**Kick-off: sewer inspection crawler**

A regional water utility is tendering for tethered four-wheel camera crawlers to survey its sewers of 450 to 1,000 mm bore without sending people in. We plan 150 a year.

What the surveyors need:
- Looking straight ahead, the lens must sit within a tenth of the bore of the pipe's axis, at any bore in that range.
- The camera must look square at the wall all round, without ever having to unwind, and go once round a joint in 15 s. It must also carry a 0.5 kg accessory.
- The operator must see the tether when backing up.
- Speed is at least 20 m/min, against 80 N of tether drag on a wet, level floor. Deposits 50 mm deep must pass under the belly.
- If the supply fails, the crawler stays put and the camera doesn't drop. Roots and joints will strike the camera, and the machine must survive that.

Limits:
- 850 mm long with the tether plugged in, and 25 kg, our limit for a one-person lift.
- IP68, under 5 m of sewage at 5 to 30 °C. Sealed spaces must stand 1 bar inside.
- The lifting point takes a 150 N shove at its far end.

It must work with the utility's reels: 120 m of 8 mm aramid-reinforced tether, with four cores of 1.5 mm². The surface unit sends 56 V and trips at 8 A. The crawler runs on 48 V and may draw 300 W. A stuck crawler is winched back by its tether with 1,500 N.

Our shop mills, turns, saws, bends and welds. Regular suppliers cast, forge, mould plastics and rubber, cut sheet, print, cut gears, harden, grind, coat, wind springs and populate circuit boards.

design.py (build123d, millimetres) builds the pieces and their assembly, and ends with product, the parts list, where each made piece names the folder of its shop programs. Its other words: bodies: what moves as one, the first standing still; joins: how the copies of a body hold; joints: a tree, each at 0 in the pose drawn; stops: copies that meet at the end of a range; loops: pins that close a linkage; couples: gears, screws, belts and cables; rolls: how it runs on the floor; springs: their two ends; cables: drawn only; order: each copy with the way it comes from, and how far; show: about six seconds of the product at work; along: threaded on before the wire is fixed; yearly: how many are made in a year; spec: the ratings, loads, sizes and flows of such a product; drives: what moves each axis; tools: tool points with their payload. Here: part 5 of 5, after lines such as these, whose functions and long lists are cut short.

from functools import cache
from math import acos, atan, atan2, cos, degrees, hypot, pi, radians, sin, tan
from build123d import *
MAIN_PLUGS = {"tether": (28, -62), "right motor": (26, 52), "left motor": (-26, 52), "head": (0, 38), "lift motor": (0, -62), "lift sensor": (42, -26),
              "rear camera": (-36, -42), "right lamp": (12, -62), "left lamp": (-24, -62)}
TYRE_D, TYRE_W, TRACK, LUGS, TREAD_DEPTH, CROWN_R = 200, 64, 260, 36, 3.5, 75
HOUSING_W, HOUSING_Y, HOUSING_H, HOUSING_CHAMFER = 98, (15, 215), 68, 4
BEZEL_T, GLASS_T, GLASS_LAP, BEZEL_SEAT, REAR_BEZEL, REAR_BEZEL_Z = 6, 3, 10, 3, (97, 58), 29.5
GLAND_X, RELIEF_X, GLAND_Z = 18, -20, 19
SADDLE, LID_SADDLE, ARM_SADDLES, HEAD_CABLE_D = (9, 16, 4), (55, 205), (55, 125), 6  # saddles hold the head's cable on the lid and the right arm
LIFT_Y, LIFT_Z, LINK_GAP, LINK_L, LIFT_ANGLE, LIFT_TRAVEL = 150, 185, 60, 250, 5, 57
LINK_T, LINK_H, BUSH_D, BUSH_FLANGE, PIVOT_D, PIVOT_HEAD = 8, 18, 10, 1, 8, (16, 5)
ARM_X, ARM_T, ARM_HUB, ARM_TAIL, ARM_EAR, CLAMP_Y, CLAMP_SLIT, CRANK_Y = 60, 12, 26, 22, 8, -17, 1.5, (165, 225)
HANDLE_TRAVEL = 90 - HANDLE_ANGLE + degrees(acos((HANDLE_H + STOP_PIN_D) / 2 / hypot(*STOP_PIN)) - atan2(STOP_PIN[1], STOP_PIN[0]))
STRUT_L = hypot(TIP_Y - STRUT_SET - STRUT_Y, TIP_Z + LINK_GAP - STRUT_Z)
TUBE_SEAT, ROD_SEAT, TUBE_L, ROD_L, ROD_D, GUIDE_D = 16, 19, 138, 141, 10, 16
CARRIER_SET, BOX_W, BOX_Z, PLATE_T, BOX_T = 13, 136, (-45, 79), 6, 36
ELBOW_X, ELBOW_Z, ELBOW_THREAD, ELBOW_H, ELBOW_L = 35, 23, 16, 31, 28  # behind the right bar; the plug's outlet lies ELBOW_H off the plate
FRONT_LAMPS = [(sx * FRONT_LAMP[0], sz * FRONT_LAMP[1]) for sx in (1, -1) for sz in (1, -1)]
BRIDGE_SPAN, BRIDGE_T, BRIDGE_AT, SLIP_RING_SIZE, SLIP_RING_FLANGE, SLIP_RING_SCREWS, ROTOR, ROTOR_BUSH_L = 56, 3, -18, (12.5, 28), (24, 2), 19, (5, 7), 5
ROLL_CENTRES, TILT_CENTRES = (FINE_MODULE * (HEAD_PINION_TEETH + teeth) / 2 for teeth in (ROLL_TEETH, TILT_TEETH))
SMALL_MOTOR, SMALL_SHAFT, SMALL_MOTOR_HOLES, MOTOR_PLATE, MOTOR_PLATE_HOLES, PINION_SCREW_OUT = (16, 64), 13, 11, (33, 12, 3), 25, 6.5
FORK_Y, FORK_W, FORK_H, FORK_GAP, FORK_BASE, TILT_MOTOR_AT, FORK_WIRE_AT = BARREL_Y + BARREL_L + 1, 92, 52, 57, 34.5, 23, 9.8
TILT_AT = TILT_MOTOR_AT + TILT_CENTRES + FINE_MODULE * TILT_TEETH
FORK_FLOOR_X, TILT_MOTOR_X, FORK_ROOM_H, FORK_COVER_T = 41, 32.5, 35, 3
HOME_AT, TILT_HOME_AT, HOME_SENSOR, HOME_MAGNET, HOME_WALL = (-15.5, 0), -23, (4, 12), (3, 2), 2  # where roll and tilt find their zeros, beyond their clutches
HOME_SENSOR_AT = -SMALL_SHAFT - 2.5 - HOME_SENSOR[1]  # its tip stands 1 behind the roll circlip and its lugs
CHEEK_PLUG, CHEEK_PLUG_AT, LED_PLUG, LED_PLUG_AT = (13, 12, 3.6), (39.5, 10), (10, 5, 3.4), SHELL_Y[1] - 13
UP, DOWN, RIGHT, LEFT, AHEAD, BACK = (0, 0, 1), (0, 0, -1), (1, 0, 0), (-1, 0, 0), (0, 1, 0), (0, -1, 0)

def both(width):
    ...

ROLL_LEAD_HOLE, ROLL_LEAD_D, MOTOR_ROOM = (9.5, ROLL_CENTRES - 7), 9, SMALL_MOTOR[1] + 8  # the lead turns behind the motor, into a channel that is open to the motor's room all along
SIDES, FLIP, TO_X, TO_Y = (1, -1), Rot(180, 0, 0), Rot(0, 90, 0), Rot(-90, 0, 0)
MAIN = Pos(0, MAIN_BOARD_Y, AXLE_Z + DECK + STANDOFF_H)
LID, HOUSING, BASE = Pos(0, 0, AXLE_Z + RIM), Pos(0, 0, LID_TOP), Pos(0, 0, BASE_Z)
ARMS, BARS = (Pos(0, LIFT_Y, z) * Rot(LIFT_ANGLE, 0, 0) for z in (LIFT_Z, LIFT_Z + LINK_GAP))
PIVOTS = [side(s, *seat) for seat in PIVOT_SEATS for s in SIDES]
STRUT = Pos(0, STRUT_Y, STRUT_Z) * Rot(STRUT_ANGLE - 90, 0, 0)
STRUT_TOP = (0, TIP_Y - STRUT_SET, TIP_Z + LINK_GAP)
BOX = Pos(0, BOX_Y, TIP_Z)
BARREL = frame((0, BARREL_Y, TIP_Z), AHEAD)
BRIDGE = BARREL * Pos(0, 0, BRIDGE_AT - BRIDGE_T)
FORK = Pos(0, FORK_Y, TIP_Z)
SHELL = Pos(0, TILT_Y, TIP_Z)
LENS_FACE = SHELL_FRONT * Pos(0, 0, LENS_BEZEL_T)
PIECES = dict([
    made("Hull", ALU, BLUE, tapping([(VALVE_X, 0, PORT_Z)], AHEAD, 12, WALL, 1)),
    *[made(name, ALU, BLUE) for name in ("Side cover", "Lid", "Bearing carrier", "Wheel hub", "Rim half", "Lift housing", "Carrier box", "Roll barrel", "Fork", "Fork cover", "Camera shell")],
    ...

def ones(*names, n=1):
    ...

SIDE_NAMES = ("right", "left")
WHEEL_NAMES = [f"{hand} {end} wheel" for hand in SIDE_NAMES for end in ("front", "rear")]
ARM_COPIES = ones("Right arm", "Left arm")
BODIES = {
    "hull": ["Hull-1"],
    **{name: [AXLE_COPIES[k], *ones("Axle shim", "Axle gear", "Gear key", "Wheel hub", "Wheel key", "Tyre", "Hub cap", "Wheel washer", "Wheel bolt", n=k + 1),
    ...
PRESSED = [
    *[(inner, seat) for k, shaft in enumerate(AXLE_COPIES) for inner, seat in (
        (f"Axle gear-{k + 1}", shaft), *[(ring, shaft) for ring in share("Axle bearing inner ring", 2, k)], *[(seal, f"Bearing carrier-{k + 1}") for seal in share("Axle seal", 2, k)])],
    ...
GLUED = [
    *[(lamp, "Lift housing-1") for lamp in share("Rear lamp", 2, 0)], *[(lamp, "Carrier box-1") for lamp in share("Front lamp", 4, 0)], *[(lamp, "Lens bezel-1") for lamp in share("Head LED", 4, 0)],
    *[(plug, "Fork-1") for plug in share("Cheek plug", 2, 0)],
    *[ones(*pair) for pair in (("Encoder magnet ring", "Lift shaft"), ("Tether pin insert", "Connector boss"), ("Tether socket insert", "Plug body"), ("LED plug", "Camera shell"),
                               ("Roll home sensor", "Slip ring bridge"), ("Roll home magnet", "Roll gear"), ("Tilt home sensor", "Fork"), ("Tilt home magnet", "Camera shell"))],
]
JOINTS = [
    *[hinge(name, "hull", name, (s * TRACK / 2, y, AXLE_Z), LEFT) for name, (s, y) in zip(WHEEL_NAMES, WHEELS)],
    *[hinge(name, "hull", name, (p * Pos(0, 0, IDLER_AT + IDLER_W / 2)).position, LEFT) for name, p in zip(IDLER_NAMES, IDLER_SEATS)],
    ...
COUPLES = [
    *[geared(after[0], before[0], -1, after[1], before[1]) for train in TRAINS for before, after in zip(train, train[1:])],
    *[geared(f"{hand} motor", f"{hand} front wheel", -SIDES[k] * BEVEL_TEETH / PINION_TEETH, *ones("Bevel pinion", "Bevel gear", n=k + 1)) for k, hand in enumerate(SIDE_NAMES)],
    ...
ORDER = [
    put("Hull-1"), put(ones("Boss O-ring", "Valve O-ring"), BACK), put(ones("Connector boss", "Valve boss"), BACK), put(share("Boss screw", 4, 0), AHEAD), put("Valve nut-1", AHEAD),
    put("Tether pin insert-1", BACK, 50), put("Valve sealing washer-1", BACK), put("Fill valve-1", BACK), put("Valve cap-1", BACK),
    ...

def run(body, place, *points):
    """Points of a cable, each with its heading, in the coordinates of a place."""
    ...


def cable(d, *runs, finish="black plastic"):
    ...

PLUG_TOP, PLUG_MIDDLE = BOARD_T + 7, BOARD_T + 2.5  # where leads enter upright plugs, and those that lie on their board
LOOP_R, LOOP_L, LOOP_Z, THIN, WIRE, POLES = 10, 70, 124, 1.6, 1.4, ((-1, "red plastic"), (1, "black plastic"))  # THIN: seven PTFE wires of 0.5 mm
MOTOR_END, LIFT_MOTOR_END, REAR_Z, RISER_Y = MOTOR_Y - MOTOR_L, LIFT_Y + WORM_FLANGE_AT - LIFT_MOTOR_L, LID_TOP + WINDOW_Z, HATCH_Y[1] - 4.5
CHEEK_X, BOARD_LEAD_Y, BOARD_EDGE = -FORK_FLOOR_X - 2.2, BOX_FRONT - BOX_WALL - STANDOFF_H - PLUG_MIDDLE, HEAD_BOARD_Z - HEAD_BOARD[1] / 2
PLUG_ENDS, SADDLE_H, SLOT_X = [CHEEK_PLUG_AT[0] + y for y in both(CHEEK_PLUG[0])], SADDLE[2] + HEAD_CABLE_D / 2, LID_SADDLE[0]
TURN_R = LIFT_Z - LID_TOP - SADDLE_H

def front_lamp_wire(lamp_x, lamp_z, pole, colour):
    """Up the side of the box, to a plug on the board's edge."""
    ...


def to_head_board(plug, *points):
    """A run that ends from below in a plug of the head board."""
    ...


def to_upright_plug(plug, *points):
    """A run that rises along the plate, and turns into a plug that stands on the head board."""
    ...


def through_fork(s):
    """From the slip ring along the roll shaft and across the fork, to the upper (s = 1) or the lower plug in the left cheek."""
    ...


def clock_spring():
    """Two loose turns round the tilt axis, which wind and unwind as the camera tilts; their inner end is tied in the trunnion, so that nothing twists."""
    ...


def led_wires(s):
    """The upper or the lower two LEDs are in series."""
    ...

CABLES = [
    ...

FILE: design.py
    # The head cable's service loop lies over the wheel motors. Outside, its turn round the lift shaft opens as the arms rise, and the bight under the plug straightens
    cable(HEAD_CABLE_D, run("hull", MAIN, ((*MAIN_PLUGS["head"], PLUG_TOP), UP)),
          run("hull", Pos(0, RISER_Y, 120), ((-8, -15, 0), (-0.35, 1, 0)), ((-20, 50, 2), AHEAD), ((0, 70, 2), RIGHT), ((GLAND_X + 2, 50, 2), BACK), ((GLAND_X, 20, 2), BACK), ((GLAND_X, 0, 22), UP)),
          run("hull", HOUSING, ((GLAND_X, RISER_Y, 0), UP), ((GLAND_X, RISER_Y + GLAND_Z, GLAND_Z), AHEAD), ((GLAND_X, HOUSING_Y[1] + 24, GLAND_Z), AHEAD),
              (((GLAND_X + SLOT_X) / 2, HOUSING_Y[1] + 43, 15), (1, 0, -0.2)), ((SLOT_X, HOUSING_Y[1] + 24, 9), (0, -1, -0.15)), ((*LID_SADDLE, SADDLE_H), BACK), ((SLOT_X, LIFT_Y, SADDLE_H), BACK),
              ((SLOT_X, LIFT_Y - TURN_R, SADDLE_H + TURN_R), UP)),
          run("arms", ARMS, ((SLOT_X, 0, TURN_R), AHEAD), *[((ARM_X + ARM_T / 2, y + end, LINK_H / 2 + SADDLE_H), AHEAD) for y in ARM_SADDLES for end in both(SADDLE[1])], ((41, 182, -10), (-0.4, 1, -0.6))),
          run("carrier", BOX, ((ELBOW_X, -ELBOW_H, ELBOW_Z - ELBOW_L), UP))),
    cable(2.5, to_head_board("hull", ((ELBOW_X, PLATE_T + 1, ELBOW_Z), AHEAD), ((ELBOW_X, 14.5, ELBOW_Z - 7.5), DOWN), ((ELBOW_X + 5, 13, -14), DOWN), ((ELBOW_X - 4, 13, -23), LEFT), ((ELBOW_X - 13, 13, -14), UP))),
    *[front_lamp_wire(x, z, *pole) for x, z in FRONT_LAMPS for pole in POLES],
    cable(2.6, run("carrier", BRIDGE, ((0, 0, -SLIP_RING_FLANGE[1]), DOWN)), to_head_board("slip ring", ((0, 9, -8), DOWN), ((-12, 9, -22), LEFT), ((-24, 9.5, -10), UP))),
    cable(1.2, run("carrier", BARREL, ((*HOME_AT, HOME_SENSOR_AT), DOWN)), to_upright_plug("roll home", ((HOME_AT[0], 8.4, 4.1), UP))),
    cable(1.5, run("carrier", BARREL, ((0, ROLL_CENTRES, SMALL_MOTOR[1]), UP), ((ROLL_LEAD_HOLE[0] / 2, (ROLL_CENTRES + ROLL_LEAD_HOLE[1]) / 2, MOTOR_ROOM - 2), (ROLL_LEAD_HOLE[0], ROLL_LEAD_HOLE[1] - ROLL_CENTRES, 0)),
                   ((*ROLL_LEAD_HOLE, SMALL_MOTOR[1]), DOWN), ((11, 18.5, 30), DOWN), ((11, 18.5, 3), DOWN), ((13, 19.5, -8), DOWN), ((13, 19.5, -22), DOWN)), to_upright_plug("roll motor", ((12, 8.4, -10), UP))),
    *[cable(THIN, through_fork(s)) for s in SIDES],
    cable(THIN, run("fork", FORK, ((TILT_MOTOR_X - SMALL_MOTOR[1], TILT_MOTOR_AT, 0), LEFT), ((CHEEK_X + 5.5, TILT_MOTOR_AT, 0), LEFT), ((CHEEK_X, TILT_MOTOR_AT + 5.5, 0), AHEAD),
                    ((CHEEK_X, PLUG_ENDS[1], 0), AHEAD), ((CHEEK_X, PLUG_ENDS[1] + 5, 5), UP), ((CHEEK_X, PLUG_ENDS[1], 10), BACK))),
    *[cable(0.6, run("fork", FORK, ((CHEEK_X + 1.4, TILT_AT + TILT_HOME_AT + 0.7 * k, HOME_SENSOR[0] / 2), UP), ((CHEEK_X, PLUG_ENDS[1], 14 + 0.7 * k), BACK)), finish=colour)
      for k, colour in (*POLES, (0, "white plastic"))],
    cable(THIN, run("fork", FORK, ((CHEEK_X, PLUG_ENDS[1], -CHEEK_PLUG_AT[1]), AHEAD)), clock_spring(),
          run("camera", SHELL, ((CHEEK_X - 0.6, 9.5, -4), UP), ((CHEEK_X - 0.6, 4.5, 1), BACK), ((CHEEK_X + 4.9, -0.7, 0.5), RIGHT), ((-21.7, 0.3, -0.5), RIGHT), ((-16.4, -4.5, 0), BACK),
              ((-16.4, -15, 0), BACK), ((-11.4, -20, 0), RIGHT), ((-10, -20, 0), RIGHT))),

    cable(1.2, run("camera", SHELL, ((-21.7, -0.3, 1), RIGHT), ((-17.3, 4.1, 1), AHEAD), ((-17.3, LED_PLUG_AT - LED_PLUG[0] / 2, 0), AHEAD))),
    *[wire for s in SIDES for wire in led_wires(s)],
]

product = {
    "name": "Sewer inspection crawler",
    "yearly": 150,
    "pieces": PIECES,
    "bodies": BODIES,
    "joins": [*[[*pair, "press"] for pair in PRESSED], *[[*pair, "glue"] for pair in GLUED], *[[arm, "Lift shaft-1", "clamp"] for arm in ARM_COPIES], ["Modem-1", "Main board-1", "solder"]],
    "joints": JOINTS,
    "stops": [{"joint": "handle", "at": 0, "between": ["Handle-1", "Lift base-1"]}, {"joint": "handle", "at": HANDLE_TRAVEL, "between": ["Handle-1", "Handle stop pin-1"]}],
    "loops": [*[{"between": [f"{hand} bar", "carrier"], "at": list(p.position), "axis": list(RIGHT)} for hand, p in zip(SIDE_NAMES, PIVOTS[2:])],
              {"between": ["strut rod", "carrier"], "at": list(STRUT_TOP), "axis": list(RIGHT)}],
    "couples": COUPLES,
    "springs": [{"copy": "Lift spring-1", "from": ["strut tube", list((STRUT * Pos(0, 0, TUBE_SEAT)).position)], "to": ["strut rod", list((STRUT * Pos(0, 0, STRUT_L - ROD_SEAT)).position)]}],
    "rolls": {"along": list(AHEAD), "wheels": [[name, f"Tyre-{k + 1}"] for k, name in enumerate(WHEEL_NAMES)]},
    "drives": [
        *[{"joint": f"{hand} front wheel", "by": ones("Drive motor", "Drive motor shaft", n=k + 1), "rated": 10, "peak": 16, "speed": 238, "brake": True} for k, hand in enumerate(SIDE_NAMES)],
        {"joint": "lift", "by": ones("Lift motor", "Lift motor shaft"), "rated": 16, "peak": 18, "speed": 4.2},  # the clutch limits it, and the worm holds it
        {"joint": "head roll", "by": ones("Head motor", "Head motor shaft"), "rated": 0.9, "peak": 1.3, "speed": 36},
        {"joint": "tilt", "by": ones("Head motor", "Head motor shaft", n=2), "rated": 0.7, "peak": 1.1, "speed": 43},
    ],
    "tools": [{"on": "Lens frame-1", "at": list((LENS_FACE * Pos(0, 0, BEZEL_T)).position), "payload_kg": 0.5}],  # a laser ring or sonde
    "cables": CABLES,
    "order": ORDER,
    "show": [
        {"light": True, "seconds": 0.3},
        {"move": {"roll": 300}, "seconds": 1.6},
        {"move": {"lift": LIFT_TRAVEL}, "seconds": 1.6},
        {"move": {"tilt": 80}, "seconds": 0.8},
        {"move": {"head roll": 360}, "seconds": 2},
        {"move": {"tilt": 0, "lift": 0}, "seconds": 1.2},
    ],
    "spec": {"grams": 24000, "volts": 48, "watts": 300, "ip": 68, "size": [TRACK + TYRE_W, None, None],
             "loads": [{"on": "Plug cone-1", "newtons": 1500, "way": list(BACK)}, {"in": "Hull-1", "bar": 1}, {"in": "Carrier box-1", "bar": 1}, {"joint": "handle", "newtons": 150}]},
}
